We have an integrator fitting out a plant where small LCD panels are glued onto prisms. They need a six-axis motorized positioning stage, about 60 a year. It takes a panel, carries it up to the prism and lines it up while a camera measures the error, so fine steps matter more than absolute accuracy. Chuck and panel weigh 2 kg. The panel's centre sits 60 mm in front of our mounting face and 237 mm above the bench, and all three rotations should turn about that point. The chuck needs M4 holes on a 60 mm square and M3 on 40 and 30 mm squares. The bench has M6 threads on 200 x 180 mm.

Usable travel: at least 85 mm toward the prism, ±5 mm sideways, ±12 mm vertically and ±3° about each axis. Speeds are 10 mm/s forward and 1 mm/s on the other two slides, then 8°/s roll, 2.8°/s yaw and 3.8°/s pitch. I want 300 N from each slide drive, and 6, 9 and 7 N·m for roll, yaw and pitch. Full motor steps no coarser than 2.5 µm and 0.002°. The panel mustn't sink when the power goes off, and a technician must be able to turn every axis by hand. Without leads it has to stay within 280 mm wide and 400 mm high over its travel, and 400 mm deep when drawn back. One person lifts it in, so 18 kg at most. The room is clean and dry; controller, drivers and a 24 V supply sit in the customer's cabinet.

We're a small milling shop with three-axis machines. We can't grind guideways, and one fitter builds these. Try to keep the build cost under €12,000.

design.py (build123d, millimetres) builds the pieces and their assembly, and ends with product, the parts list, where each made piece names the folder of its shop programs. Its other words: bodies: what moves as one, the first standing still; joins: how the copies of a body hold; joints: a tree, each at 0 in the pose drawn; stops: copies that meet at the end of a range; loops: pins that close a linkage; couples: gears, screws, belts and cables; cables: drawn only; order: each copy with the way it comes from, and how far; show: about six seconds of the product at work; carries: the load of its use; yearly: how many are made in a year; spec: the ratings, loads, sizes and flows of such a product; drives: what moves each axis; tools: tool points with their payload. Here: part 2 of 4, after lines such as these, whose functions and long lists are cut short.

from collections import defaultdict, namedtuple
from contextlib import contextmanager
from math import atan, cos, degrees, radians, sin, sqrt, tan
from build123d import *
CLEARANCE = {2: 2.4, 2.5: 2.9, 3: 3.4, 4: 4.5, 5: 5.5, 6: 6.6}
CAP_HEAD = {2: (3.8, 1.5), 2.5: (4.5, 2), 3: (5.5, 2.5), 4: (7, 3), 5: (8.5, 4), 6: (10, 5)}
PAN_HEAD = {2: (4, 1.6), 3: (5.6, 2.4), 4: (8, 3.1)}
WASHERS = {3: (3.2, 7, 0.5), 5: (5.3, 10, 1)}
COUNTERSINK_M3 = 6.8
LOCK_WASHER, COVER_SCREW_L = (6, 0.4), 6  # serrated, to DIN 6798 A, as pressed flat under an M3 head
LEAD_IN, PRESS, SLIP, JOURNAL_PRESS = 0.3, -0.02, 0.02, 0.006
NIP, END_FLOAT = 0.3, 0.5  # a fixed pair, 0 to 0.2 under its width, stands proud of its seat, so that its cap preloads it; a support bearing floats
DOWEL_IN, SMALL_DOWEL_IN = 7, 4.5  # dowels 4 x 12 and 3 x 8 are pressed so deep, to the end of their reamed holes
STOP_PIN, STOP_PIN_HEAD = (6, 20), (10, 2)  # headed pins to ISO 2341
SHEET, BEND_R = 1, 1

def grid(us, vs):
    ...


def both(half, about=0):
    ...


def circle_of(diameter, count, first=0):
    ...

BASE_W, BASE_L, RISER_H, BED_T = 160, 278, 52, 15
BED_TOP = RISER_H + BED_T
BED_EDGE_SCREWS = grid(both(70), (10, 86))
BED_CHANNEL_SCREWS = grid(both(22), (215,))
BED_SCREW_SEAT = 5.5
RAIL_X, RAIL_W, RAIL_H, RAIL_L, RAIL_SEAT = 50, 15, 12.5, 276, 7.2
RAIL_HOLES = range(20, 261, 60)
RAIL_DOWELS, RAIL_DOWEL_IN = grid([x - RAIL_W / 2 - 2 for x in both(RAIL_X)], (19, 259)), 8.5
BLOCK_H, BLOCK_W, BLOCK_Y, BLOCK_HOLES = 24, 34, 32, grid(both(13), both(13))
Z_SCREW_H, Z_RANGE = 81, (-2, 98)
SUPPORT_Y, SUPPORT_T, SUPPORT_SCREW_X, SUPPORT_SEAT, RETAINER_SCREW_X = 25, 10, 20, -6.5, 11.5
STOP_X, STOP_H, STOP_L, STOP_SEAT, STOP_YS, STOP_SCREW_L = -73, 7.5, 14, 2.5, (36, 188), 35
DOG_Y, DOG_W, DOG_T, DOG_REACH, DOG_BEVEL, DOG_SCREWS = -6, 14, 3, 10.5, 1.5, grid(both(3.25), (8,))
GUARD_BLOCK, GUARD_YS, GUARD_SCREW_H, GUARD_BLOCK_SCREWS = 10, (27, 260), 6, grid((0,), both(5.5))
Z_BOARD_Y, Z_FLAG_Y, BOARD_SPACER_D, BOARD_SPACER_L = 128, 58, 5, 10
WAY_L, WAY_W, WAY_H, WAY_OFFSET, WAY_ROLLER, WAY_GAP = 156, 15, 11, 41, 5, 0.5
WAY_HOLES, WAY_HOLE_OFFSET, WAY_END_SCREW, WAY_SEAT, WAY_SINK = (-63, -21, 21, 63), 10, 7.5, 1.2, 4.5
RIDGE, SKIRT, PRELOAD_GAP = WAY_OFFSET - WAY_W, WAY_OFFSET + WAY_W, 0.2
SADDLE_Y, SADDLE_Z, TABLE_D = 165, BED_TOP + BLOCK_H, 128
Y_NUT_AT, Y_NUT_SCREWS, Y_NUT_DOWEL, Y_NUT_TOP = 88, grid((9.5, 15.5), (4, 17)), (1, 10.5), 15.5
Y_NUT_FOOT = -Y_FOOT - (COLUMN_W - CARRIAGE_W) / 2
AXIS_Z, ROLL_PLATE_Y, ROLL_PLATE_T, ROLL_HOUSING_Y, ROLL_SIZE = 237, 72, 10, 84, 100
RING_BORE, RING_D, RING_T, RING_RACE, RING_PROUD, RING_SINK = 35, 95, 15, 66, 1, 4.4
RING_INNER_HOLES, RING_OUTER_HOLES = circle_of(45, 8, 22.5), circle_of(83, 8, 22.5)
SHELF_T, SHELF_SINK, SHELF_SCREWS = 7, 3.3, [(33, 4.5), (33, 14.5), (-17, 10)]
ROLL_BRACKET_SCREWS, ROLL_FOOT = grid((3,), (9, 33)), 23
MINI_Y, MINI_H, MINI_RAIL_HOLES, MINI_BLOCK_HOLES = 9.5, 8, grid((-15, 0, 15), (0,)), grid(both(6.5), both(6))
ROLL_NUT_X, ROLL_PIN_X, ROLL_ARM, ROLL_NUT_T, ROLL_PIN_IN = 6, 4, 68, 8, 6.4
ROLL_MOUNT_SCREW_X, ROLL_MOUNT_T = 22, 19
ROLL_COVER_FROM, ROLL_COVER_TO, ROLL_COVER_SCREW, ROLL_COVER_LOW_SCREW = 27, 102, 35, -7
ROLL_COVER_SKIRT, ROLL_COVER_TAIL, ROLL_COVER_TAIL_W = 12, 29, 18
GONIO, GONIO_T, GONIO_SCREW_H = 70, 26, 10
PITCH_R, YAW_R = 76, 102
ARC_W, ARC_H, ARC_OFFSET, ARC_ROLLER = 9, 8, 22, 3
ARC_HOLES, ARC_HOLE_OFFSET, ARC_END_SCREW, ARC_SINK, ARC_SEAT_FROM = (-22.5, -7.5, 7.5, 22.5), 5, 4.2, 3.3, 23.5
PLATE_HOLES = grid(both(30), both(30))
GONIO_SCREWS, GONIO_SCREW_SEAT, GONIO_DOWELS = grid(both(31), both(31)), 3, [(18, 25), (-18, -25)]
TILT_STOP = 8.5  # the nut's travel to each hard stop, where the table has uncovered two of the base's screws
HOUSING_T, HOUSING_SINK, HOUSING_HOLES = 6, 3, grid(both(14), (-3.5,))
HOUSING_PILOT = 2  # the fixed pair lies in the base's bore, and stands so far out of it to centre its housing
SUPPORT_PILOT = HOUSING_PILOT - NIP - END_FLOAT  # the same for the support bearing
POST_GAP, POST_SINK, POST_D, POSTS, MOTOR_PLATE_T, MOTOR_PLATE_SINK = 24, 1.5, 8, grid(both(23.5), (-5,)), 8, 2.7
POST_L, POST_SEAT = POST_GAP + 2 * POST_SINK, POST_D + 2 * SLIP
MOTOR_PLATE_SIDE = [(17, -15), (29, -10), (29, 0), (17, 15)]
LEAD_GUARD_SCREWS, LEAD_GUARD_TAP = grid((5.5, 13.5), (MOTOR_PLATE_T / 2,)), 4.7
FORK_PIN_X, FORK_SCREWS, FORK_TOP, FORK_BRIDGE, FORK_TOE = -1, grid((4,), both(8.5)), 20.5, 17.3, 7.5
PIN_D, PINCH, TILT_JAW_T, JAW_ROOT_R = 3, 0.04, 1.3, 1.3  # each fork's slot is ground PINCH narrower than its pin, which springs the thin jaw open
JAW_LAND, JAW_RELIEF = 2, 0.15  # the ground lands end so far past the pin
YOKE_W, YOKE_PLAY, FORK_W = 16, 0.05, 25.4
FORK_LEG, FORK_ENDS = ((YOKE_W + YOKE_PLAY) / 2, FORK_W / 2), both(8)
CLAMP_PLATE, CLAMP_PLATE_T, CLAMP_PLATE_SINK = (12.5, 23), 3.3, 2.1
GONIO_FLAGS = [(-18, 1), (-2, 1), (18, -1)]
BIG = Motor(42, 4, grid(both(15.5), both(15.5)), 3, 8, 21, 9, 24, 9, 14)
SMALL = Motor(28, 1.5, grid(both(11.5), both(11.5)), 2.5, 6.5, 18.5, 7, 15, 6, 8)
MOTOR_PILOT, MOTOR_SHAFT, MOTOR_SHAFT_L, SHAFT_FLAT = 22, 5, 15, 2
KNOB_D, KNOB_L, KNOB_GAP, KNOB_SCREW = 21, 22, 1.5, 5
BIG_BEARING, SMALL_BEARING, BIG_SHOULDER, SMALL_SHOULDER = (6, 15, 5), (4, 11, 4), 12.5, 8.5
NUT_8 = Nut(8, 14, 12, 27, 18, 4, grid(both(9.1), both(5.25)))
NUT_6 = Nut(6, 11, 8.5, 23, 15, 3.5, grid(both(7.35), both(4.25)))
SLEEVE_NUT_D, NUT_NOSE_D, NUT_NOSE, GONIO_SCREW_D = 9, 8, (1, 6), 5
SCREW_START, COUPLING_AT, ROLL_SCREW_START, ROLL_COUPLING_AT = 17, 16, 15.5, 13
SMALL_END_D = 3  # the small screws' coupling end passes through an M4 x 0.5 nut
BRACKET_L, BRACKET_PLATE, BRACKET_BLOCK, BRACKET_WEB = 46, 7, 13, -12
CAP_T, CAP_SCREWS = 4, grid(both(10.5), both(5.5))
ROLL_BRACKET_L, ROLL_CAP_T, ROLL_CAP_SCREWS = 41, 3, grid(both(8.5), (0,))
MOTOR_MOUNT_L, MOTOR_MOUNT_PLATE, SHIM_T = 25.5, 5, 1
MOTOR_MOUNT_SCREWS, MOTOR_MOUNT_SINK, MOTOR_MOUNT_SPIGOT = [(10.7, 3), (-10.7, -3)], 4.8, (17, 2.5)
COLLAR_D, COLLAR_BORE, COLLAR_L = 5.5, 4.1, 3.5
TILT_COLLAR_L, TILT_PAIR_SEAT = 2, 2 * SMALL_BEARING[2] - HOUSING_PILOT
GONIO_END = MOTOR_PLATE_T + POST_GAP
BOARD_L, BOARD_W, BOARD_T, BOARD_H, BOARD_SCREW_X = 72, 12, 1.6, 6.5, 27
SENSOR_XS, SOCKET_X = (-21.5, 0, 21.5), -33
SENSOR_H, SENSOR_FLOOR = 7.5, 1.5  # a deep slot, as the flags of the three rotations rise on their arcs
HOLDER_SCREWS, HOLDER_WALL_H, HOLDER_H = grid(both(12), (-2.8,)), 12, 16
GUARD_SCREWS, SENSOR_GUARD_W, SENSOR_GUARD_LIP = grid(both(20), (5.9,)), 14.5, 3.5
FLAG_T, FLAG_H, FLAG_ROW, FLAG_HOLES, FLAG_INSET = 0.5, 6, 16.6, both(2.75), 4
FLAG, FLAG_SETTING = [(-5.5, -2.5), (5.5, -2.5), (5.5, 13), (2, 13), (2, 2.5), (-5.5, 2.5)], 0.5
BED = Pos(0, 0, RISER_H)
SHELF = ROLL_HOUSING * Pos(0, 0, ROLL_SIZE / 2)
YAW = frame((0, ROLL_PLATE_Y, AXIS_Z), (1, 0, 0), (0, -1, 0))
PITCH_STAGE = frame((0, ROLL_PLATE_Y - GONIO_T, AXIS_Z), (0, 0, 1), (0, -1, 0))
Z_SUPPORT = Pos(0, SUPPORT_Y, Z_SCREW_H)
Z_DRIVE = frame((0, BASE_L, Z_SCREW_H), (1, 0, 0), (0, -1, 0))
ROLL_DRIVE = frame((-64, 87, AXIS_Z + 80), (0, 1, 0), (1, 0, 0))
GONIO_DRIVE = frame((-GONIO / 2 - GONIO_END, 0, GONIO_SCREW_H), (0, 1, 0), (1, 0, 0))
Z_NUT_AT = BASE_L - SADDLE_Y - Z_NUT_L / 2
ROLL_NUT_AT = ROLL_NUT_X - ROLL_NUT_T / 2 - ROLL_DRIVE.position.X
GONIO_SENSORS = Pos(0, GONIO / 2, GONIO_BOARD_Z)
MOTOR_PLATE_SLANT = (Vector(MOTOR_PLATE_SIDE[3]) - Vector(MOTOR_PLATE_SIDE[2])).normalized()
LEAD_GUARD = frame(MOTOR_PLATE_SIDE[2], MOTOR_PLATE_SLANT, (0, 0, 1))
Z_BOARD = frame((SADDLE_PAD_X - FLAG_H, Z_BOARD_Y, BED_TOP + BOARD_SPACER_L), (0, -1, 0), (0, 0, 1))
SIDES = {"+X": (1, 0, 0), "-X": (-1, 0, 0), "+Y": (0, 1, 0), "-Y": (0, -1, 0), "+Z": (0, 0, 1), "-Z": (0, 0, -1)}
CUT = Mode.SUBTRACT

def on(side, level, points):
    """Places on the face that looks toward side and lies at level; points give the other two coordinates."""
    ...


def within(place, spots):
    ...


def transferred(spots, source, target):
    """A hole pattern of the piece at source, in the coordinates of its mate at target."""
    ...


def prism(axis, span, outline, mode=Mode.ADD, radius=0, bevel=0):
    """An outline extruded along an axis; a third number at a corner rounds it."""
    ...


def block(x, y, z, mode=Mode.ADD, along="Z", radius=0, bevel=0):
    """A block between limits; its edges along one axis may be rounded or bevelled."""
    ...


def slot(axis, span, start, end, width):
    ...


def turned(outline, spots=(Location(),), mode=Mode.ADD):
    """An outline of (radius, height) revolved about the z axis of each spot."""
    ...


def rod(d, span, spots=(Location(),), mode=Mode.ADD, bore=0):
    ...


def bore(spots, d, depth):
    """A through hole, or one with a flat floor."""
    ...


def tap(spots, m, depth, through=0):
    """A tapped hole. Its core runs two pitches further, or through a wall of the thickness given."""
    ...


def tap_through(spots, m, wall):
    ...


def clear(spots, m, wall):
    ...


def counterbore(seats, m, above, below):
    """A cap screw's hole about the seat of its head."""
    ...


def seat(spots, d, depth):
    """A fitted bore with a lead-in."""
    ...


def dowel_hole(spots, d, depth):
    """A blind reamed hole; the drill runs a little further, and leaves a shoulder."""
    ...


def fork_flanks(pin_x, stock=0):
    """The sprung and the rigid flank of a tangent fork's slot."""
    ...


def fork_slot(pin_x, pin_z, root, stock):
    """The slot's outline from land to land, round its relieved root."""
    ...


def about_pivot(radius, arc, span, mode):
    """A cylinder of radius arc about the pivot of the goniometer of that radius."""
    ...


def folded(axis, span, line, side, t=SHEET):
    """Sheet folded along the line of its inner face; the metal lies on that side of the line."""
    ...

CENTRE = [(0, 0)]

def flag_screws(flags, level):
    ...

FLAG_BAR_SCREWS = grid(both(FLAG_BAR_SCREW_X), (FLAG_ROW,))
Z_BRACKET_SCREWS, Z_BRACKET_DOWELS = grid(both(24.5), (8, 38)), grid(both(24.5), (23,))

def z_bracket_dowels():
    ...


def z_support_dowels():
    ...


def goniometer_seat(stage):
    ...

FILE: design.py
def make_roll_motor_mount():
    half, notch, notch_end, (spigot_d, spigot_l) = SMALL.frame / 2, 7, 20, MOTOR_MOUNT_SPIGOT
    with BuildPart() as mount:
        block(both(half), both(half), (0, MOTOR_MOUNT_L))
        rod(spigot_d, (MOTOR_MOUNT_L, MOTOR_MOUNT_L + spigot_l))
        for sx, sy in grid((-1, 1), (-1, 1)):
            block(sorted((sx * notch, sx * half)), (sy * 5.5, sy * 17.5), (MOTOR_MOUNT_PLATE, notch_end), CUT, along="X", radius=2.1)
        seat(on("-Z", 0, CENTRE), MOTOR_PILOT + SLIP, 2.5)
        bore(on("-Z", 0, CENTRE), 14.5, MOTOR_MOUNT_L + spigot_l)
        clear(on("-Z", 0, SMALL.holes), SMALL.thread, MOTOR_MOUNT_L)  # the far holes pass the key
        counterbore(on("-Z", MOTOR_MOUNT_SINK, MOTOR_MOUNT_SCREWS), SMALL.thread, MOTOR_MOUNT_SINK, MOTOR_MOUNT_L - MOTOR_MOUNT_SINK)
        bore(on("-X", -half, [(2.9, ROLL_COUPLING_AT + 5.5)]), 4.5, 10)  # reaches the clamp on the ball screw
    return mount.part


def make_roll_shim():
    with BuildPart() as shim:
        block(both(SMALL.frame / 2), both(SMALL.frame / 2), (0, SHIM_T))
        bore(on("+Z", SHIM_T, CENTRE), MOTOR_MOUNT_SPIGOT[0] + 0.3, SHIM_T)
        clear(on("+Z", SHIM_T, SMALL.holes + MOTOR_MOUNT_SCREWS), SMALL.thread, SHIM_T)
    return shim.part


def make_roll_collar():
    with BuildPart() as collar:
        rod(COLLAR_D, (0, COLLAR_L), bore=COLLAR_BORE)
    return collar.part


def make_roll_cap():
    with BuildPart() as cap:
        block(both(SMALL.frame / 2), both(SMALL.frame / 2), (0, ROLL_CAP_T), bevel=8)  # leaves the holes for the motor's key open
        bore(on("+Z", ROLL_CAP_T, CENTRE), SMALL_SHOULDER, ROLL_CAP_T)
        with Locations(*on("+Z", ROLL_CAP_T, ROLL_CAP_SCREWS)):
            CounterSinkHole(CLEARANCE[3] / 2, COUNTERSINK_M3 / 2, counter_sink_angle=90)
    return cap.part


ROLL_NUT = ROLL_DRIVE * Pos(0, 0, ROLL_NUT_AT)
MINI_GUIDE = SHELF * Pos(ROLL_NUT_X, MINI_Y, SHELF_T)
ROLL_NUT_FRONT = -3
ROLL_PIN = on("-X", ROLL_NUT_FRONT, [(AXIS_Z + ROLL_ARM - ROLL_DRIVE.position.Z, ROLL_NUT_T / 2 + ROLL_PIN_X - ROLL_NUT_X)])


def make_roll_nut_block():
    sole, foot_t, front, rear = MINI_H - ROLL_FOOT, 6, ROLL_NUT_FRONT, 16
    with BuildPart() as nut_block:
        prism("Z", (0, ROLL_NUT_T), [(-11.5, 10), (-11.5, -7.5), (front, -7.5), (front, sole), (11.5, sole), (11.5, 10)])
        block((front, rear), (sole, sole + foot_t), both(12, ROLL_NUT_T / 2))
        seat(on("-Z", 0, CENTRE), NUT_6.body + SLIP, ROLL_NUT_T)
        tap_through(on("-Z", 0, NUT_6.holes), 3, ROLL_NUT_T)
        counterbore(transferred(on("+Z", MINI_H + 4, MINI_BLOCK_HOLES), MINI_GUIDE, ROLL_NUT), 2, foot_t - 4, 4)
        dowel_hole(ROLL_PIN, PIN_D + PRESS, ROLL_PIN_IN)
    return nut_block.part


def make_roll_cover():
    half = SMALL.frame / 2
    with BuildPart() as cover:
        folded("Z", (ROLL_COVER_FROM, ROLL_COVER_TO - BEND_R), [(-half, -ROLL_COVER_SKIRT), (-half, half), (half, half)], Side.LEFT)
        folded("X", (1.5 - half, half), [(half, ROLL_COVER_TO - 5), (half, ROLL_COVER_TO), (-ROLL_COVER_TAIL, ROLL_COVER_TO)], Side.RIGHT)
        block((-half, half - ROLL_COVER_TAIL_W), (-ROLL_COVER_TAIL, -ROLL_COVER_SKIRT), both(2, ROLL_COVER_TO), CUT)
        clear(roll_cover_screws(), 3, SHEET)
    return cover.part


def roll_cover_screws():
    outside = SMALL.frame / 2 + SHEET
    return on("+Y", outside, [(0, ROLL_COVER_SCREW)]) + on("-X", -outside, [(ROLL_COVER_LOW_SCREW, ROLL_COVER_SCREW)])


def roll_mount_screws(level):
    return on("+Y", level, grid(both(ROLL_MOUNT_SCREW_X), (HOLDER_SCREWS[0][1],)))


def make_roll_sensor_mount():
    with BuildPart() as mount:
        block(both(28), (-ROLL_MOUNT_T, 0), both(4, HOLDER_SCREWS[0][1]))
        counterbore(roll_mount_screws(-5), 3, 5, ROLL_MOUNT_T)
        tap(on("+Y", 0, HOLDER_SCREWS), 2.5, 5)
    return mount.part


# ---------------------------------------------------------------- goniometers
def arc_height(radius, arc, x):
    """Height over the base's underside of the arc about the pivot, at x."""
    return GONIO_SCREW_H + radius - sqrt(arc**2 - x**2)


def make_gonio_base(radius):
    """The yoke meets the ends of its pocket: the hard stops."""
    half, ridge, ridge_top, window, floor = GONIO / 2, ARC_OFFSET - ARC_W, 17, 24, 3
    stop = NUT_NOSE[1] + TILT_STOP
    with BuildPart() as base:
        block(both(half), both(half), (0, ridge_top))
        for s in (-1, 1):
            about_pivot(radius, radius + ARC_H / 2, sorted((s * ridge, s * half)), CUT)
            about_pivot(radius, radius + ARC_H / 2 + WAY_GAP, sorted((s * ARC_OFFSET, s * half)), CUT)
        block(both(stop), both(ridge), (floor, ridge_top), CUT, radius=2.1)
        block(both(window), both(6), (floor, ridge_top), CUT, radius=2.1)
        block(both(window), both(half), (GONIO_SCREW_H, ridge_top), CUT)
        seat(on("+X", half, [(0, GONIO_SCREW_H)]), SMALL_BEARING[1], TILT_PAIR_SEAT)
        bore(on("+X", half, [(0, GONIO_SCREW_H)]), SMALL_SHOULDER, half - stop)
        seat(on("-X", -half, [(0, GONIO_SCREW_H)]), SMALL_BEARING[1], half - stop)  # the nut goes in through it
        counterbore(on("+Z", GONIO_SCREW_SEAT, GONIO_SCREWS), 3, ridge_top, GONIO_SCREW_SEAT)
        dowel_hole(on("-Z", 0, GONIO_DOWELS), 3 + SLIP, 4)
        counterbore(inner_arc_screws(), 3, ARC_SINK, ridge_top)
        for face, end in (("-Z", GONIO_END), ("+Z", GONIO_END + GONIO)):
            tap(within(GONIO_DRIVE, on(face, end, HOUSING_HOLES)), 3, 6)
            tap(within(GONIO_DRIVE, on(face, end, POSTS)), 3, 7.5)
        seat(within(GONIO_DRIVE, on("-Z", GONIO_END, POSTS)), POST_SEAT, POST_SINK)
        tap(within(GONIO_SENSORS, on("+Y", 0, HOLDER_SCREWS)), 2.5, 5)
        tap(on("-Y", -half, grid(both(23), (4.5,))), 2.5, 4)
        tap(on("-Y", -half, grid(both(12), (2.6,))), 2, 4)
    return base.part


def inner_arc_screws():
    return on("-Z", ARC_SINK, grid(ARC_HOLES, both(ARC_OFFSET - ARC_HOLE_OFFSET)))


def outer_arc_screws():
    return on("+Z", GONIO_T - ARC_SINK, grid(ARC_HOLES, both(ARC_OFFSET + ARC_HOLE_OFFSET)))


def arc_preload_screws(radius):
    return on("-Y", -GONIO / 2, [(x, arc_height(radius, radius - 1, x)) for x in ARC_HOLES])


def table_underside(radius):
    """The cylinders of a goniometer table's underside, each with its span across the table."""
    skirt, rail_seat = ARC_OFFSET + ARC_W, radius - ARC_H / 2
    return [(radius + ARC_H / 2, (-GONIO / 2, -skirt - PRELOAD_GAP)), (rail_seat, (-skirt - PRELOAD_GAP, -ARC_SEAT_FROM)),
            (rail_seat - WAY_GAP, both(ARC_SEAT_FROM)), (rail_seat, (ARC_SEAT_FROM, skirt)), (radius + ARC_H / 2, (skirt, GONIO / 2))]


def gonio_table(radius):
    half = GONIO / 2
    for arc, span in table_underside(radius):
        about_pivot(radius, arc, span, Mode.ADD)
    block(both(half), both(half), (0, GONIO_T), Mode.INTERSECT)
    block((FORK_ENDS[0] - SLIP, FORK_ENDS[1] + SLIP), both(16), (0, FORK_TOP), CUT, radius=3.2)  # keys the fork
    block(both(CLAMP_PLATE[0] / 2 + 0.2, FORK_SCREWS[0][0]), both(CLAMP_PLATE[1] / 2 + 0.2), (GONIO_T - CLAMP_PLATE_T - 0.2, GONIO_T), CUT, radius=2.2)
    clear(on("+Z", GONIO_T, FORK_SCREWS), 2, GONIO_T - FORK_TOP)
    counterbore(outer_arc_screws(), 3, ARC_SINK, 10)
    tap_through(arc_preload_screws(radius), 3, half - ARC_OFFSET - ARC_W)
    tap(within(GONIO_SENSORS, on("+Y", 0, FLAG_BAR_SCREWS)), 2, 4.7)


def make_yaw_base():
    return make_gonio_base(YAW_R)


def make_pitch_base():
    return make_gonio_base(PITCH_R)


def make_yaw_table():
    with BuildPart() as table:
        gonio_table(YAW_R)
        goniometer_seat(YAW.inverse() * PITCH_STAGE)
    return table.part


def make_pitch_table():
    """Its face is the mounting plate: M4 on a 60 square, M3 on squares of 40 and 30."""
    with BuildPart() as table:
        gonio_table(PITCH_R)
        tap(on("+Z", GONIO_T, PLATE_HOLES), 4, 5)
        tap(on("+Z", GONIO_T, grid(both(20), both(20))), 3, 6)
        tap(on("+Z", GONIO_T, grid(both(15), both(15))), 3, 4)
        tap(on("+Z", GONIO_T, circle_of(42, 4) + grid((-6,), both(16))), 2, 3)
    return table.part


def make_tilt_fork(stock=0):
    """Its legs keep the yoke from turning. Both flanks are hardened and ground, and each leg's thin jaw is a spring that holds its pin to the other with 50 N."""
    (sprung, rigid), (start, end), (left, right) = fork_flanks(FORK_PIN_X, stock), FORK_ENDS, both(PIN_D / 2 + LEAD_IN, FORK_PIN_X)
    back, front, root, mouth = fork_flanks(FORK_PIN_X, -JAW_RELIEF)[0] - TILT_JAW_T, 3, FORK_BRIDGE - 0.3, FORK_TOE + 1
    with BuildPart() as fork:
        prism("Y", both(FORK_W / 2), [(start, FORK_TOP), (start, FORK_BRIDGE), (back, FORK_BRIDGE, JAW_ROOT_R), (back, FORK_TOE), (left, FORK_TOE), (sprung, mouth),
                                      *fork_slot(FORK_PIN_X, GONIO_SCREW_H, root, stock), (rigid, mouth), (right, FORK_TOE), (front, FORK_TOE), (front, FORK_BRIDGE, JAW_ROOT_R), (end, FORK_BRIDGE), (end, FORK_TOP)])
        block(FORK_ENDS, both(FORK_LEG[0]), (FORK_TOE, FORK_BRIDGE), CUT)
        tap_through(on("+Z", FORK_TOP, FORK_SCREWS), 2, FORK_TOP - FORK_TOE)
    return fork.part


def make_clamp_plate():
    with BuildPart() as plate:
        block(both(CLAMP_PLATE[0] / 2), both(CLAMP_PLATE[1] / 2), (0, CLAMP_PLATE_T), radius=2)
        counterbore(on("+Z", CLAMP_PLATE_T - CLAMP_PLATE_SINK, [(0, y) for _, y in FORK_SCREWS]), 2, CLAMP_PLATE_SINK, CLAMP_PLATE_T)
    return plate.part


def make_yoke():
    with BuildPart() as yoke:
        block(both(YOKE_W / 2), both(6), both(NUT_NOSE[1]), bevel=1)
        seat(on("-Z", -NUT_NOSE[1], CENTRE), SLEEVE_NUT_D + SLIP, sum(NUT_NOSE))
        tap_through(on("+Z", NUT_NOSE[1], CENTRE), NUT_NOSE_D, NUT_NOSE[1])
        bore(on("+X", YOKE_W / 2, [(0, FORK_PIN_X)]), PIN_D + PRESS, YOKE_W)  # reamed in line; the pins are pressed onto a mandrel with two flats
    return yoke.part


def make_bearing_housing():
    side = [(18, -8.5), (18, 2.5), (12, 2.5, 1.6), (12, 6), (8, 9.5)]
    with BuildPart() as housing:
        prism("Z", (0, HOUSING_T), side + [(-p[0], *p[1:]) for p in reversed(side)])
        seat(on("-Z", 0, CENTRE), SMALL_BEARING[1], HOUSING_PILOT - NIP)
        bore(on("-Z", 0, CENTRE), SMALL_SHOULDER, HOUSING_T)
        counterbore(on("+Z", HOUSING_T - HOUSING_SINK, HOUSING_HOLES), 3, HOUSING_SINK, HOUSING_T)
    return housing.part


def make_tilt_collar():
    with BuildPart() as collar:
        rod(COLLAR_D, (0, TILT_COLLAR_L), bore=COLLAR_BORE)
    return collar.part


def lead_guard_holes():
    """A pair in each slanted side of the motor plate; the guard goes on the side of the motor's socket."""
    spots = within(LEAD_GUARD, on("-Y", 0, LEAD_GUARD_SCREWS))
    return spots + [Pos(0, 0, MOTOR_PLATE_T) * Rot(0, 180, 0) * spot for spot in spots]


def make_motor_plate(slanted_holes=True):
    with BuildPart() as plate:
        prism("Z", (0, MOTOR_PLATE_T), MOTOR_PLATE_SIDE + [(-x, y) for x, y in reversed(MOTOR_PLATE_SIDE)])
        seat(on("-Z", 0, CENTRE), MOTOR_PILOT + SLIP, MOTOR_PLATE_T)
        counterbore(on("+Z", MOTOR_PLATE_T - MOTOR_PLATE_SINK, SMALL.holes), SMALL.thread, MOTOR_PLATE_SINK, MOTOR_PLATE_T)
        counterbore(on("-Z", ARC_SINK, POSTS), 3, ARC_SINK, MOTOR_PLATE_T)
        seat(on("+Z", MOTOR_PLATE_T, POSTS), POST_SEAT, POST_SINK)
        if slanted_holes:
            tap(lead_guard_holes(), 2, LEAD_GUARD_TAP)
    return plate.part


def make_lead_guard():
    """It roofs a tilt motor's plug; the lead leaves above its flange."""
    width, end, flange, flange_end = 17, -19, 9, -10
    with BuildPart() as guard:
        folded("Z", (end, MOTOR_PLATE_T), [(width, 0), (0, 0), (-flange * MOTOR_PLATE_SLANT.Y, -flange * MOTOR_PLATE_SLANT.X)], Side.LEFT)
        block((-2 * flange, 2), both(flange), (flange_end, MOTOR_PLATE_T), CUT)
        clear(on("-Y", -SHEET, LEAD_GUARD_SCREWS), 2, SHEET)
    return guard.part


def make_post():
    with BuildPart() as post:
        rod(POST_D, (0, POST_L), bore=CLEARANCE[3])
    return post.part


# ---------------------------------------------------------------- sensor sets
def make_board_spacer():
    with BuildPart() as spacer:
        rod(BOARD_SPACER_D, (0, BOARD_SPACER_L), bore=CLEARANCE[2])
    return spacer.part


def make_sensor_board():
    with BuildPart() as board:
        block(both(BOARD_L / 2), both(BOARD_W / 2), (0, BOARD_T))
        bore(on("+Z", BOARD_T, grid(both(BOARD_SCREW_X), (0,))), 2.2, BOARD_T)
    return board.part


def make_sensor_holder():
    half, wall, lug_t = 30, 5.2, 3
    with BuildPart() as holder:
        block(both(half), (0, HOLDER_WALL_H), (-wall, 0))
        for x, z in GUARD_SCREWS:
            block(both(3.5, x), (HOLDER_WALL_H, HOLDER_H), (-wall, 0))
            block(both(3.5, x), (HOLDER_H - lug_t, HOLDER_H), (0, z + 3.1))
        bore(on("+Z", 0, grid(SENSOR_XS, (BOARD_H,))), 7, 2)  # room for the clipped leads
        clear(on("+Y", HOLDER_WALL_H, HOLDER_SCREWS), 2.5, HOLDER_WALL_H)
        tap_through(on("+Y", HOLDER_H, GUARD_SCREWS), 3, lug_t)
        tap_through(on("+Z", 0, grid(both(BOARD_SCREW_X), (BOARD_H,))), 2, wall)
    return holder.part


def make_sensor_guard():
    with BuildPart() as guard:
        folded("X", both(BOARD_L / 2), [(HOLDER_H, 0), (HOLDER_H, SENSOR_GUARD_W), (HOLDER_H - SENSOR_GUARD_LIP, SENSOR_GUARD_W)], Side.RIGHT)
        clear(on("+Y", HOLDER_H + SHEET, GUARD_SCREWS), 3, SHEET)
    return guard.part


def make_flag_bar():
    with BuildPart() as bar:
        block(both(30), (0, FLAG_H), both(2.5, FLAG_ROW))
        clear(on("+Y", FLAG_H, FLAG_BAR_SCREWS), 2, FLAG_H)
        tap_through(flag_screws(GONIO_FLAGS, FLAG_H), 2, FLAG_H)
    return bar.part


def make_flag():
    with BuildPart() as flag:
        prism("Z", both(FLAG_T / 2), FLAG)
        slot("Z", both(FLAG_T / 2), (FLAG_HOLES[0] - FLAG_SETTING, 0), (FLAG_HOLES[1] + FLAG_SETTING, 0), CLEARANCE[2])  # sets the trip point
    return flag.part


# ---------------------------------------------------------------- bought guides and bearings
def rail_section(width, height, play=0):
    half, top, waist = width / 2 + play, height + play, width * 0.36 + play
    side = [(half, 0), (half, 0.28 * height), (waist, 0.4 * height), (waist, 0.58 * height), (half, 0.72 * height), (half, 0.9 * height + play), (half - 0.1 * height, top)]
    return side + [(-x, z) for x, z in reversed(side)]


def make_guide_rail():
    with BuildPart() as rail:
        prism("Y", both(RAIL_L / 2, BASE_L / 2), rail_section(RAIL_W, RAIL_H))
        counterbore(on("+Z", RAIL_SEAT, grid((0,), RAIL_HOLES)), 4, RAIL_H, RAIL_SEAT)
    return rail.part


def make_guide_block():
    length, body, skirt = 57, 40, 4.5
    with BuildPart() as runner:
        block(both(BLOCK_W / 2), both(body / 2), (skirt, BLOCK_H))
        block(both(16.6), both(length / 2), (skirt, BLOCK_H - 0.6), along="Y", bevel=1)
        turned([(0, 0), (2.5, 0), (2.5, 2), (1.5, 2.5), (2, 4), (1, 5), (0, 5)], on("-Y", -length / 2, [(0, 18.5)]))
        rod(3.5, (0, 1), on("-Y", -length / 2, grid(both(12.5), (17.5,))))
        prism("Y", both(length), rail_section(RAIL_W, RAIL_H, 0.03), CUT)
        bore(on("+Z", BLOCK_H, BLOCK_HOLES), 4, 7)
    return runner.part


def make_mini_rail():
    with BuildPart() as rail:
        prism("X", both(20), rail_section(7, 4.8))
        counterbore(on("+Z", 2.5, MINI_RAIL_HOLES), 2, 3, 2.5)
    return rail.part


def make_mini_block():
    with BuildPart() as runner:
        block(both(15.4), both(8.5), (1.5, MINI_H))
        prism("X", both(20), rail_section(7, 4.8, 0.03), CUT)
        bore(on("+Z", MINI_H, MINI_BLOCK_HOLES), 2, 2.8)
    return runner.part


def vee_section(width, height, roller, edge):
    """A crossed roller rail, from the middle of its way outward."""
    face, apex = WAY_GAP / 2, roller / sqrt(2) + 0.02
    side = [(face, apex - face), (face, height / 2), (width - edge, height / 2), (width, height / 2 - edge)]
    return [(apex, 0)] + side + [(y, -z) for y, z in reversed(side)]


def way_end_screws():
    return on("+X", WAY_L / 2, [(WAY_END_SCREW, 0)]) + on("-X", -WAY_L / 2, [(WAY_END_SCREW, 0)])


def make_way_rail(tapped):
    holes = grid(WAY_HOLES, (WAY_HOLE_OFFSET,))
    with BuildPart() as rail:
        prism("X", both(WAY_L / 2), vee_section(WAY_W, WAY_H, WAY_ROLLER, 0.5))
        if tapped:
            tap_through(on("+Z", WAY_H / 2, holes), 4, WAY_H)
        else:
            counterbore(on("+Z", WAY_SEAT, holes), 4, WAY_H, WAY_H)
        bore(way_end_screws(), 4, 7)
    return rail.part


def crossed_rollers(d, spots):
    rod(d, both(0.46 * d), [spot * Rot(45 if k % 2 else -45, 0, 0) for k, spot in enumerate(spots)])


def make_way_cage():
    count, pitch = 15, 8
    with BuildPart() as cage:
        block(both(count * pitch / 2), both(0.15), both(WAY_H / 2 - 1))
        crossed_rollers(WAY_ROLLER, [Pos((k - (count - 1) / 2) * pitch, 0, 0) for k in range(count)])
    return cage.part


def arc_end_screws(radius):
    spot = [(ARC_END_SCREW, arc_height(radius, radius, GONIO / 2 - 1))]
    return on("+X", GONIO / 2, spot) + on("-X", -GONIO / 2, spot)


def make_arc_rail(radius):
    pivot = on("+Y", 0, [(0, GONIO_SCREW_H + radius)])
    with BuildPart() as rail:
        turned([(radius + z, y) for y, z in vee_section(ARC_W, ARC_H, ARC_ROLLER, 0.9)], pivot)
        block(both(GONIO / 2), (0, ARC_W), (0, GONIO_T), Mode.INTERSECT)
        tap_through(on("+Z", GONIO_T, grid(ARC_HOLES, (ARC_HOLE_OFFSET,))), 3, GONIO_T)
        bore(arc_end_screws(radius), 3, 4.6)
    return rail.part


def make_arc_cage(radius):
    count, pitch = 10, 5
    pivot = Pos(0, 0, GONIO_SCREW_H + radius)
    with BuildPart() as cage:
        rod(2 * radius + 6, both(0.15), [pivot * Rot(90, 0, 0)], bore=2 * radius - 6)
        block(both(count * pitch / 2 + 1), both(1), (0, GONIO_T), Mode.INTERSECT)
        crossed_rollers(ARC_ROLLER, [pivot * Rot(0, degrees((k - (count - 1) / 2) * pitch / radius), 0) * Pos(0, 0, -radius) for k in range(count)])
    return cage.part


def ring_race(outward):
    """The vee between the roll bearing's rings."""
    land, apex = RING_RACE / 2 + outward * 0.4, RING_RACE / 2 + outward * 3.56
    return [(land, 0), (land, RING_T / 2 - 3.16), (apex, RING_T / 2), (land, RING_T / 2 + 3.16), (land, RING_T)]


def make_ring_inner():
    with BuildPart() as ring:
        turned([(RING_BORE / 2, 0), *ring_race(-1), (RING_BORE / 2, RING_T)])
        tap_through(on("+Z", RING_T, RING_INNER_HOLES), 4, RING_T)
    return ring.part


def make_ring_outer():
    with BuildPart() as ring:
        turned([(RING_D / 2, 0), *ring_race(1), (RING_D / 2, RING_T)])
        counterbore(on("+Z", RING_T - RING_SINK, RING_OUTER_HOLES), 4, RING_SINK, RING_T)
    return ring.part


def make_ring_rollers():
    count = 28
    with BuildPart() as cage:
        rod(RING_RACE + 0.3, both(4.2, RING_T / 2), bore=RING_RACE - 0.3)
        crossed_rollers(4.9, [Rot(0, 0, (k + 0.5) * 360 / count) * Pos(0, RING_RACE / 2, RING_T / 2) for k in range(count)])
    return cage.part


def make_bearing_ring(size, inner):
    d, outside, width = size
    split = d + 0.32 * (outside - d)
    with BuildPart() as ring:
        rod(split if inner else outside, (0, width), bore=d if inner else split + 0.06)
    return ring.part

# ---------------------------------------------------------------- bought drive parts
def make_ball_screw(steps, start=SCREW_START):
    """A ground screw with its journals, as (diameter, end) from the coupling on."""
    outline = [(0, start)]
    for d, end in steps:
        outline += [(d / 2, start), (d / 2, end)]
        start = end
    with BuildPart() as screw:
        turned(outline + [(0, start)])
        ends = screw.edges().filter_by(GeomType.CIRCLE).sort_by(Axis.Z)
        chamfer([ends[0], ends[-1]], LEAD_IN)
    return screw.part


BIG_JOURNAL = [(MOTOR_SHAFT, 26.5), (BIG_BEARING[0], BRACKET_L + NIP)]
Z_SCREW = BIG_JOURNAL + [(NUT_8.screw, BASE_L - SUPPORT_Y - SUPPORT_T + END_FLOAT), (BIG_BEARING[0] + JOURNAL_PRESS, BASE_L - SUPPORT_Y - 2)]
X_SCREW = BIG_JOURNAL + [(8, BRACKET_L + 4), (NUT_6.screw, 124)]
Y_SCREW = BIG_JOURNAL + [(NUT_8.screw, 124)]
ROLL_SCREW = [(SMALL_END_D, 21.5), (SMALL_BEARING[0], ROLL_BRACKET_L + NIP), (5.5, ROLL_BRACKET_L + 4), (NUT_6.screw, 90)]
GONIO_SCREW = [(SMALL_END_D, 24.5), (SMALL_BEARING[0], GONIO_END - SUPPORT_PILOT), (SMALL_BEARING[0] + JOURNAL_PRESS, GONIO_END - SUPPORT_PILOT + SMALL_BEARING[2]),
               (GONIO_SCREW_D, GONIO_END + GONIO - TILT_PAIR_SEAT), (SMALL_BEARING[0], GONIO_END + GONIO + 12)]


def make_flanged_nut(nut):
    with BuildPart() as body:
        rod(nut.flange, (-nut.flange_t, 0))
        block(both(nut.flange), both(nut.flats / 2), (-nut.flange_t, 0), Mode.INTERSECT)
        rod(nut.body, (0, nut.length))
        bore(on("+Z", nut.length, CENTRE), nut.screw + 0.06, nut.length + nut.flange_t)
        clear(on("+Z", 0, nut.holes), 3, nut.flange_t)
    return body.part


def make_sleeve_nut():
    with BuildPart() as body:
        rod(SLEEVE_NUT_D, (-8, NUT_NOSE[0]), bore=GONIO_SCREW_D + 0.06)
        rod(NUT_NOSE_D, NUT_NOSE, bore=GONIO_SCREW_D + 0.06)
        for s in (-1, 1):
            block((s * 4, s * 5), both(5), (-8, -NUT_NOSE[1]), CUT)  # spanner flats
    return body.part


LOCK_NUT_T, LOCK_NUTS = 5, {6: (12, 8, 3.5, 0.75), 4: (11, 5.5, 3, 0.5)}  # outside, nose, nose length, pitch


def make_lock_nut(m):
    outside, nose, nose_l, _ = LOCK_NUTS[m]
    top = nose_l + LOCK_NUT_T
    with BuildPart() as nut:
        turned([(m / 2, 0), (nose / 2, 0), (nose / 2, nose_l), (outside / 2, nose_l), (outside / 2, top - 0.5), (outside / 2 - 0.5, top), (m / 2, top)])
        block(both(outside / 2 - 0.5), both(outside), (0, top), Mode.INTERSECT)
        bore(on("+Y", outside / 2, [(0, top - LOCK_NUT_T / 2)]), 2.2, 1.5)
    return nut.part


def make_coupling(d, length, screw_bore):
    """Slit coupling with a clamp hub at each end; the motor's side is -z."""
    half, hub = length / 2, length / 2 - 2.5
    with BuildPart() as coupling:
        turned([(MOTOR_SHAFT / 2, -half), (d / 2, -half), (d / 2, half), (screw_bore / 2, half), (screw_bore / 2, 2.5), (3, 2.5), (3, -2.5), (MOTOR_SHAFT / 2, -2.5)])
        for z, s in ((-1.8, 1), (-0.6, -1), (0.6, 1), (1.8, -1)):
            block((-s * 3.5, s * d), both(d), both(0.2, z), CUT)
        for s in (-1, 1):
            block(both(0.3), (0, d), sorted((s * 3, s * half)), CUT)
            rod(4.2, (0, d), on("-X", -2, [(d / 2 - 2.4, s * hub)]), CUT)
            rod(2, (-4, 0), on("-X", -2, [(d / 2 - 2.4, s * hub)]))
            rod(3.4, (0, 1.4), on("-X", -2, [(d / 2 - 2.4, s * hub)]), bore=1.5)
    return coupling.part


def motor_length(motor):
    return motor.front + motor.stack + motor.rear


def make_motor_front(motor):
    with BuildPart() as shield:
        block(both(motor.frame / 2), both(motor.frame / 2), (-motor.front, 0), bevel=motor.corner)
        rod(MOTOR_PILOT, (0, 2))
        bore(on("+Z", 2, CENTRE), MOTOR_SHAFT + 0.06, motor.front + 2)
        bore(on("+Z", 0, motor.holes), motor.thread, 1.5 * motor.thread)
    return shield.part


def make_motor_stator(motor):
    poles, span = 10, (-motor.front - motor.stack, -motor.front)
    with BuildPart() as stator:
        block(both(motor.frame / 2), both(motor.frame / 2), span, bevel=motor.corner + 0.5)
        rod(motor.rotor + 0.3, span, mode=CUT)
        bore(on("+Z", span[1], circle_of((motor.rotor + motor.frame) / 2 - 1, poles)), motor.frame / 7, motor.stack)  # winding slots
    return stator.part


def make_motor_rear(motor):
    half, back = motor.frame / 2, -motor_length(motor)
    with BuildPart() as shield:
        block(both(half), both(half), (back, back + motor.rear), bevel=motor.corner)
        block(both(motor.frame * 0.27), (half, half + motor.socket_h), (back, back + motor.socket_l))
        block(both(6), both(1.8, half + motor.socket_h / 2), (back + motor.socket_l - 4, back + motor.socket_l), CUT)
        bore(on("-Z", back, CENTRE), MOTOR_SHAFT + 0.06, motor.rear)
        rod(2 * motor.thread + 0.6, (-2, 0), on("-Z", back, [(x * 0.94, y * 0.94) for x, y in motor.holes]), CUT, bore=2 * motor.thread - 1)
        bore(on("-Z", back, [(x * 0.94, y * 0.94) for x, y in motor.holes]), 2, 1.2)
    return shield.part


def make_motor_plug(motor):
    mouth = motor.socket_l - motor_length(motor)
    with BuildPart() as plug:
        block(both(6), both(1.8, (motor.frame + motor.socket_h) / 2), (mouth - 4, mouth + 3))
    return plug.part


def make_motor_rotor(motor):
    back = -motor_length(motor)
    with BuildPart() as rotor:
        rod(MOTOR_SHAFT, (back - 13, MOTOR_SHAFT_L))
        rod(motor.rotor, (back + motor.rear + 1, -motor.front - 1))
        rod(8, (back + motor.rear + 0.05, -motor.front - 0.05))
        block(both(3), (-3, -SHAFT_FLAT), (back - 13, back - 2), CUT)
    return rotor.part


def make_knob():
    skirt_d, skirt_l, ribs, ticks = 19, 8, 24, 20
    with BuildPart() as knob:
        turned([(MOTOR_SHAFT / 2, 0), (skirt_d / 2, 0), (skirt_d / 2, skirt_l), (KNOB_D / 2, skirt_l), (KNOB_D / 2, KNOB_L - 0.8), (KNOB_D / 2 - 0.8, KNOB_L),
                (8, KNOB_L), (8, KNOB_L - 1.5), (0, KNOB_L - 1.5), (0, 12), (MOTOR_SHAFT / 2, 12)])
        bore(on("+Z", KNOB_L, circle_of(KNOB_D + 0.3, ribs)), 1.5, KNOB_L - skirt_l)
        with PolarLocations(skirt_d / 2, ticks):
            Box(0.5, 0.4, 5, mode=CUT)
        tap_through(on("-Y", -skirt_d / 2, [(0, KNOB_SCREW)]), 3, skirt_d / 2)
    return knob.part


def make_knob_cap():
    with BuildPart() as cap:
        rod(16, (KNOB_L - 1.5, KNOB_L))
    return cap.part


# ---------------------------------------------------------------- bought electrical parts
def make_photo_interrupter():
    with BuildPart() as sensor:
        block(both(2.1), both(2.5), (0, SENSOR_H))
        block(both(2.1), both(1), (SENSOR_FLOOR, SENSOR_H), CUT)
    return sensor.part


def make_sensor_socket():
    with BuildPart() as socket:
        block((-3, 2), both(4.5), (0, 3.7))
        block((-3, 1), both(3.8), (0.6, 3.1), CUT)
    return socket.part


def make_sensor_plug():
    with BuildPart() as plug:
        block((-4.5, 1), both(3.8), (0.6, 3.1))
    return plug.part


LUG_T, LUG_L, LUG_BARREL = 0.5, 8, 2.4


def make_ring_terminal():
    with BuildPart() as lug:
        rod(4.4, (0, LUG_T))
        block((0, LUG_L), both(LUG_BARREL / 2), (0, LUG_T))
        rod(LUG_BARREL, (-3.5, 0), on("+X", LUG_L, [(0, LUG_BARREL / 2 + 0.1)]))
        bore(on("+Z", LUG_T, CENTRE), 2.2, LUG_T)
    return lug.part


PLUG_D, PLUG_L = 14, 55


def make_round_plug():
    r = PLUG_D / 2
    with BuildPart() as plug:
        turned([(0, 0), (5.2, 0), (5.4, 14), (6, 21), (6.4, 24), (6.4, 38), (5.8, 38), (5.8, 40), (r, 40), (r, 49), (6.2, 50), (6.2, PLUG_L), (5, PLUG_L), (5, PLUG_L - 6), (0, PLUG_L - 6)])
        block(both(0.6), (4.3, 5.5), (PLUG_L - 6, PLUG_L))
        rod(0.8, (0, 4), on("+Z", PLUG_L - 6, circle_of(6.6, 9, 30) + circle_of(2.4, 3)))
    return plug.part


TIE_W, TIE_T, BUNDLE_D, PAIR_D = 2.6, 0.9, 19, 9.5
HEAD_CLAMP_D, FOOT_CLAMP_D, CLAMP_STAND = 13, 11, 5.5  # the loops squeeze their six and four leads, and hold them clear of the screw


def make_tie(d):
    with BuildPart() as tie:
        rod(d + 2 * TIE_T, both(TIE_W / 2), bore=d)
        block((d / 2 + 0.3, d / 2 + 4.2), both(2.2), both(2.2))
    return tie.part


def make_cable_clamp(d):
    """A nylon loop round the bundle, on a foot for one screw."""
    with BuildPart() as clamp:
        block(both(5), (0, 2), (-14, 5), along="Y", radius=2)
        block(both(2.5), (2, CLAMP_STAND - 0.5), (-14, -7))
        rod(d + 3, (-14, -7), [Pos(0, CLAMP_STAND + d / 2, 0)], bore=d)
        clear(on("+Y", 2, CENTRE), 4, 2)
    return clamp.part


# ---------------------------------------------------------------- fasteners
def shank(m, length):
    return [(m / 2, 0), (m / 2, 0.12 * m - length), (0.38 * m, -length), (0, -length)]


def hex_socket(key, top, depth):
    prism("Z", (top - depth, top), circle_of(key / cos(radians(30)), 6), CUT)


def make_cap_screw(m, length):
    head, key = CAP_HEAD[m]
    with BuildPart() as screw:
        turned([(0, m), (head / 2 - 0.1 * m, m), (head / 2, 0.9 * m), (head / 2, 0), *shank(m, length)])
        hex_socket(key, m, 0.55 * m)
    return screw.part


def make_pan_screw(m, length):
    head, height = PAN_HEAD[m]
    with BuildPart() as screw:
        turned([(0, height), (0.29 * head, height), (0.44 * head, 0.75 * height), (head / 2, 0.45 * height), (head / 2, 0), *shank(m, length)])
        with Locations(Pos(0, 0, height), Pos(0, 0, height) * Rot(0, 0, 90)):
            Box(0.5 * head, 0.13 * head, height, mode=CUT)
    return screw.part


def make_lock_washer_screw():
    """An M3 pan head with a captive serrated washer; its origin is under the washer."""
    outside, thickness = LOCK_WASHER
    with BuildPart() as screw:
        with Locations((0, 0, thickness)):
            add(make_pan_screw(3, COVER_SCREW_L))
        rod(outside, (0, thickness))
    return screw.part


def make_countersunk_screw(m, length):
    with BuildPart() as screw:
        turned([(0, 0), (1.12 * m, 0), (m / 2, -0.62 * m), *shank(m, length)[1:]])
        hex_socket(2, 0, 1.3)
    return screw.part


def make_set_screw(m, length):
    with BuildPart() as screw:
        turned([(0, 0), *shank(m, length)])
        hex_socket(m / 2, 0, 0.39 * length)
    return screw.part


def make_nut(m, flats, height):
    with BuildPart() as nut:
        prism("Z", (0, height), circle_of(flats / cos(radians(30)), 6))
        tap_through(on("+Z", height, CENTRE), m, height)
    return nut.part


def make_washer(m):
    inside, outside, thickness = WASHERS[m]
    with BuildPart() as washer:
        rod(outside, (0, thickness), bore=inside)
    return washer.part


def make_dowel(d, length):
    with BuildPart() as dowel:
        rod(d, (0, length))
        chamfer(dowel.edges().filter_by(GeomType.CIRCLE), d / 10)
    return dowel.part


def make_stop_pin():
    (d, length), (head_d, head_t) = STOP_PIN, STOP_PIN_HEAD
    with BuildPart() as pin:
        turned([(0, head_t), (head_d / 2, head_t), (head_d / 2, 0), *shank(d, length)])
    return pin.part


# ---------------------------------------------------------------- fitting: every copy, in the order of assembly
# Set screws, the tilt nuts' noses and the bearing caps' screws (0.3 N m) go in with thread locker. A goniometer's bearings stand out of its base, and pilot their housings.
# Dowels are pressed into loose pieces, never through a way. Each way's adjustable rail is screwed finger tight, pushed in by its set screws, and then tightened from outside.
places, bodies, joins, order = defaultdict(list), defaultdict(list), [], []
benches = [order]
UP, DOWN, FRONT, REAR, LEFT, RIGHT = (SIDES[s] for s in ("+Z", "-Z", "-Y", "+Y", "-X", "+X"))


def point(place, *xyz):
    return [round(v, 3) for v in (place * Pos(*xyz)).position]


def way(place, side="+Z"):
    return [round(v, 6) for v in (place * Pos(*SIDES[side])).position - place.position]


def copy(piece, body, place):
    places[piece].append(place)
    name = f"{piece}-{len(places[piece])}"
    bodies[body].append(name)
    return name


def put(names, come, travel):
    benches[-1].append({"put": names, "from": come, "travel": travel})
    return names


def fit_sideways(piece, body, spot, lift, out):
    """A screw or washer that enters a niche from the side, lift above its seat."""
    benches[-1].append({"put": [copy(piece, body, spot)], "path": [[lift * v for v in way(spot)], [30 * v for v in out]]})


def fit(piece, body, spots, come=None, travel=40):
    """Copies of one piece, brought in together from one side (along their own axis, if none is named)."""
    spots = spots if isinstance(spots, list) else [spots]
    return put([copy(piece, body, spot) for spot in spots], come or way(spots[0]), travel)


def fit_unit(parts, come, travel=40):
    return put([copy(*part) for part in parts], come, travel)


def screws(kind, m, length, body, seats):
    return fit(f"{kind} screw M{m}x{length}", body, seats, travel=length + 1)


def join(names, mate, how):
    joins.extend([name, mate, how] for name in names)


@contextmanager
def aside(name, come, travel=80):
    """What is fitted inside is built on the bench, and then brought in as one."""
    benches.append([])
    yield
    steps = benches.pop()
    benches[-1].append({"group": name, "steps": [{"put": steps[0]["put"]}, *steps[1:]]})
    put(["@" + name], come, travel)


def along(drive, s):
    return drive * Pos(0, 0, s)


def press_dowels(size, mate, body, mouths, depth):
    join(fit(f"Dowel {size}", body, [along(mouth, -depth) for mouth in mouths]), mate, "press")


def backward(drive, s):
    return drive * Pos(0, 0, s) * Rot(0, 180, 0)


named = defaultdict(dict)  # for each axis, the copies that its joints, couples and cables refer to


def fit_bearing(size, axis, body, place, come, kind="Bearing"):
    return fit_unit([(f"{kind} {size[0]} outer ring", body, place), (f"{kind} {size[0]} inner ring", f"{axis} rotor", place)], come, 20)


def fit_motor(axis, body, drive, motor, socket_turn, seat_at, coupling_at=COUPLING_AT):
    """The motor goes in with the coupling on its shaft; then come its flange screws and the hand knob."""
    rotor, size, back, place = f"{axis} rotor", f"Motor {motor.frame}", way(drive, "-Z"), drive * Rot(0, 0, socket_turn)
    with aside(f"{axis} motor and coupling", back, 40):
        parts = fit_unit([(f"{size} stator", body, place), (f"{size} rotor", rotor, place), (f"{size} front shield", body, place),
                          (f"{size} rear shield", body, place), (f"{size} plug", body, place)], back)
        named[axis]["coupling"], = fit("Coupling 16" if motor is BIG else "Coupling 13", rotor, along(drive, coupling_at))
    seats = within(drive, on("+Z", seat_at, motor.holes))
    if axis == "roll":
        for spot, (x, _) in zip(seats, motor.holes):
            fit_sideways("Cap screw M2.5x8", body, spot, 9, way(drive, "+X" if x > 0 else "-X"))
    else:
        screws("Cap", motor.thread, 10 if motor is BIG else 8, body, seats)
    knob = backward(place, -motor_length(motor) - KNOB_GAP)
    fit_unit([("Knob", rotor, knob), ("Knob cap", rotor, knob)], back)
    screws("Set", 3, 6, rotor, within(knob, on("-Y", -SHAFT_FLAT - 6, [(0, KNOB_SCREW)])))
    named[axis].update(motor=parts[:2], drive=drive, stands_on=body,
                       motor_plug=place * Pos(0, (motor.frame + motor.socket_h) / 2, motor.socket_l + 3 - motor_length(motor)))


def fit_screw_and_nut(axis, drive, moves, nut, nut_at, turn=0):
    """The ball screw with its nut bolted into the nut block."""
    place = along(drive, nut_at) * Rot(0, 0, turn)
    with aside(f"{axis} screw and nut", way(drive)):
        nut_block, = fit(f"{axis.title()} nut block", moves, along(drive, nut_at))
        if axis == "Y":
            press_dowels("4x12", nut_block, moves, within(along(drive, nut_at), on("-Y", Y_NUT_FOOT, [Y_NUT_DOWEL])), DOWEL_IN)
        if axis == "roll":
            press_dowels("3x12", nut_block, moves, within(ROLL_NUT, ROLL_PIN), ROLL_PIN_IN)
            fit("Mini block", moves, MINI_GUIDE, DOWN)
            screws("Cap", 2, 6, moves, within(MINI_GUIDE, on("+Z", MINI_H + 4, MINI_BLOCK_HOLES)))
        named[axis]["screw"] = fit_unit([(f"{axis.title()} ball screw", f"{axis} rotor", drive), (f"{axis.title()} ball nut", moves, place)], way(drive, "-Z"), 160)
        screws("Cap", 3, 10, moves, within(place, on("-Z", -nut.flange_t, nut.holes)))


def fit_front_support(body):
    """It goes on the long screw at the bench; bracket and support then come down on their dowels together."""
    with aside("front support", FRONT, 50):
        fit("Z support", body, Z_SUPPORT)
        _, inner = fit_bearing(BIG_BEARING, "Z", body, Z_SUPPORT * on("-Y", SUPPORT_T - END_FLOAT, CENTRE)[0], REAR, "Support bearing")
        fit("Z retainer", body, Z_SUPPORT * Pos(0, SUPPORT_T, 0), REAR)
        screws("Cap", 3, 16, body, within(Z_SUPPORT, on("-Y", 0, grid(both(RETAINER_SCREW_X), (0,)))))
    join([inner], named["Z"]["screw"][0], "press")


def fit_slide_drive(axis, body, moves, drive, come, nut, nut_at, nut_turn, socket_turn):
    seat_at = BRACKET_L + NIP - 2 * BIG_BEARING[2]
    with aside(f"{axis} drive", come):
        fit(f"{axis} bracket", body, drive)
        for k in range(2):
            fit_bearing(BIG_BEARING, axis, body, along(drive, seat_at + k * BIG_BEARING[2]), way(drive))
        fit("Bearing cap", body, along(drive, BRACKET_L + NIP))
        screws("Cap", 3, 10, body, within(drive, on("+Z", BRACKET_L + NIP + CAP_T, CAP_SCREWS)))
        fit_screw_and_nut(axis, drive, moves, nut, nut_at, nut_turn)
        fit("Lock nut M6", f"{axis} rotor", backward(drive, seat_at))
        fit_motor(axis, body, drive, BIG, socket_turn, BRACKET_PLATE)
        if axis == "Z":
            fit_front_support(body)


def fit_board(axis, body, sensors, turn, screw_l=6):
    place = sensors * Pos(0, BOARD_H, 0) * Rot(0, 0, turn)
    with aside(f"{axis} board", way(sensors), 12):
        board, = fit("Sensor board", body, place)
        join(fit("Photo interrupter", body, [place * Pos(x, 0, BOARD_T) for x in SENSOR_XS]), board, "solder")
        socket = place * Pos(SOCKET_X, 0, 0) * Rot(180, 0, 0)  # on the back, out of the flags' way
        join(fit_unit([("Sensor socket", body, socket), ("Sensor plug", body, socket)], way(socket))[:1], board, "solder")
    screws("Pan", 2, screw_l, body, within(place, on("+Z", BOARD_T, grid(both(BOARD_SCREW_X), (0,)))))
    named[axis]["sensor_plug"] = socket * on("-X", -4.5, [(0, 1.85)])[0]


def fit_sensors(axis, body, sensors, turn, come):
    with aside(f"{axis} sensors", way(sensors, come), 60):
        fit("Sensor holder", body, sensors)
        fit_board(axis, body, sensors, turn)
    screws("Cap", 2.5, 16, body, within(sensors, on("+Y", HOLDER_WALL_H, HOLDER_SCREWS)))


def fit_flags(body, sensors, flags, bar=True):
    if bar:
        fit("Flag bar", body, sensors, way(sensors, "+Y"))
        screws("Cap", 2, 10, body, within(sensors, on("+Y", FLAG_H, FLAG_BAR_SCREWS)))
    fit("Flag", body, [sensors * Pos(u, FLAG_H + FLAG_T / 2, FLAG_ROW) * Rot(-90, 90 - 90 * hand, 0) for u, hand in flags], way(sensors, "+Z" if bar else "+Y"), 4)
    screws("Pan", 2, 3, body, within(sensors, flag_screws(flags, FLAG_H + FLAG_T)))


def fit_guard(body, sensors):
    fit("Sensor guard", body, sensors, way(sensors, "+Y"), 10)
    screws("Pan", 3, 4, body, within(sensors, on("+Y", HOLDER_H + SHEET, GUARD_SCREWS)))


def way_places(centre, offset):
    """Inner rails, cages and outer rails of a pair of ways."""
    outer = [centre * Rot(0, 0, turn) * Pos(0, offset, 0) for turn in (0, 180)]
    return [place * Rot(0, 0, 180) for place in outer], outer, outer


def fit_end_screws(m, length, body, rails, ends):
    seats = [rail * end for rail in rails for end in ends]
    for come in (way(seats[0]), way(seats[1])):
        screws("Pan", m, length, body, [s for s in seats if way(s) == come])


def fit_cage_stops(body, rails, facing=(LEFT, RIGHT)):
    for end, turn in zip(both(WAY_L / 2), (180, 0)):
        for stop in (rail * Pos(end, WAY_END_SCREW, 0) * Rot(0, 0, turn) for rail in rails):
            if tuple(way(stop, "+X")) in facing:
                fit("Cage stop", body, stop, way(stop, "+X"), 10)
                screws("Pan", 4, 6, body, within(stop, on("+X", SHEET, CENTRE)))


def fit_base():
    body = "base"
    fit("Riser", body, Location())
    with aside("bed and dowels", UP):
        bed, = fit("Bed", body, BED)
        press_dowels("4x12", bed, body, on("+Z", BED_TOP, RAIL_DOWELS), RAIL_DOWEL_IN)
        press_dowels("4x12", bed, body, within(BED, z_bracket_dowels()), Z_SCREW_H - BIG.frame / 2 - RISER_H)
        press_dowels("4x12", bed, body, within(BED, z_support_dowels()), DOWEL_IN)
    screws("Cap", 6, 16, body, within(BED, on("+Z", BED_SCREW_SEAT, BED_EDGE_SCREWS + BED_CHANNEL_SCREWS)))
    fit("Guide rail", body, [Pos(x, 0, BED_TOP) for x in both(RAIL_X)])
    screws("Cap", 4, 16, body, on("+Z", BED_TOP + RAIL_SEAT, grid(both(RAIL_X), RAIL_HOLES)))
    for y, turn in zip(both(BLOCK_Y, SADDLE_Y), (0, 180)):
        fit("Guide block", "saddle", [Pos(x, y, BED_TOP) * Rot(0, 0, turn) for x in both(RAIL_X)], REAR, 200)
    fit_slide_drive("Z", body, "saddle", Z_DRIVE, UP, NUT_8, Z_NUT_AT, 0, -90)
    screws("Cap", 4, 16, body, within(Z_DRIVE, on("+Y", BRACKET_WEB, Z_BRACKET_SCREWS)))
    screws("Cap", 4, 16, body, within(Z_SUPPORT, on("+Z", SUPPORT_SEAT, grid(both(SUPPORT_SCREW_X), (SUPPORT_T / 2,)))))
    dog = SADDLE_Y + DOG_Y
    for y, s, tip in zip(STOP_YS, (-1, 1), (dog - DOG_W / 2 - Z_RANGE[1], dog + DOG_W / 2 - Z_RANGE[0])):
        face = "+Y" if s > 0 else "-Y"
        fit("Stop block", body, Pos(STOP_X, y, BED_TOP) * Rot(0, 0, 90 + 90 * s))
        screws("Cap", 3, 10, body, on("+Z", BED_TOP + STOP_SEAT, [(STOP_X, y)]))
        fit("Nut M3", body, on(face, y + s * STOP_L / 2, [(STOP_X, BED_TOP + STOP_H)]))
        fit("Stop screw", body, on(face, tip + s * STOP_SCREW_L, [(STOP_X, BED_TOP + STOP_H)]))
    fit("Board spacer", body, within(Z_BOARD, on("+Z", -BOARD_SPACER_L, grid(both(BOARD_SCREW_X), (BOARD_H,)))))
    fit_board("Z", body, Z_BOARD, 0, 16)
    posts = [Pos((BASE_W - GUARD_BLOCK) / 2, y, BED_TOP) for y in GUARD_YS]
    fit("Guard block", body, posts)
    screws("Cap", 3, 16, body, [s for post in posts for s in within(post, on("+Z", GUARD_BLOCK, GUARD_BLOCK_SCREWS))])
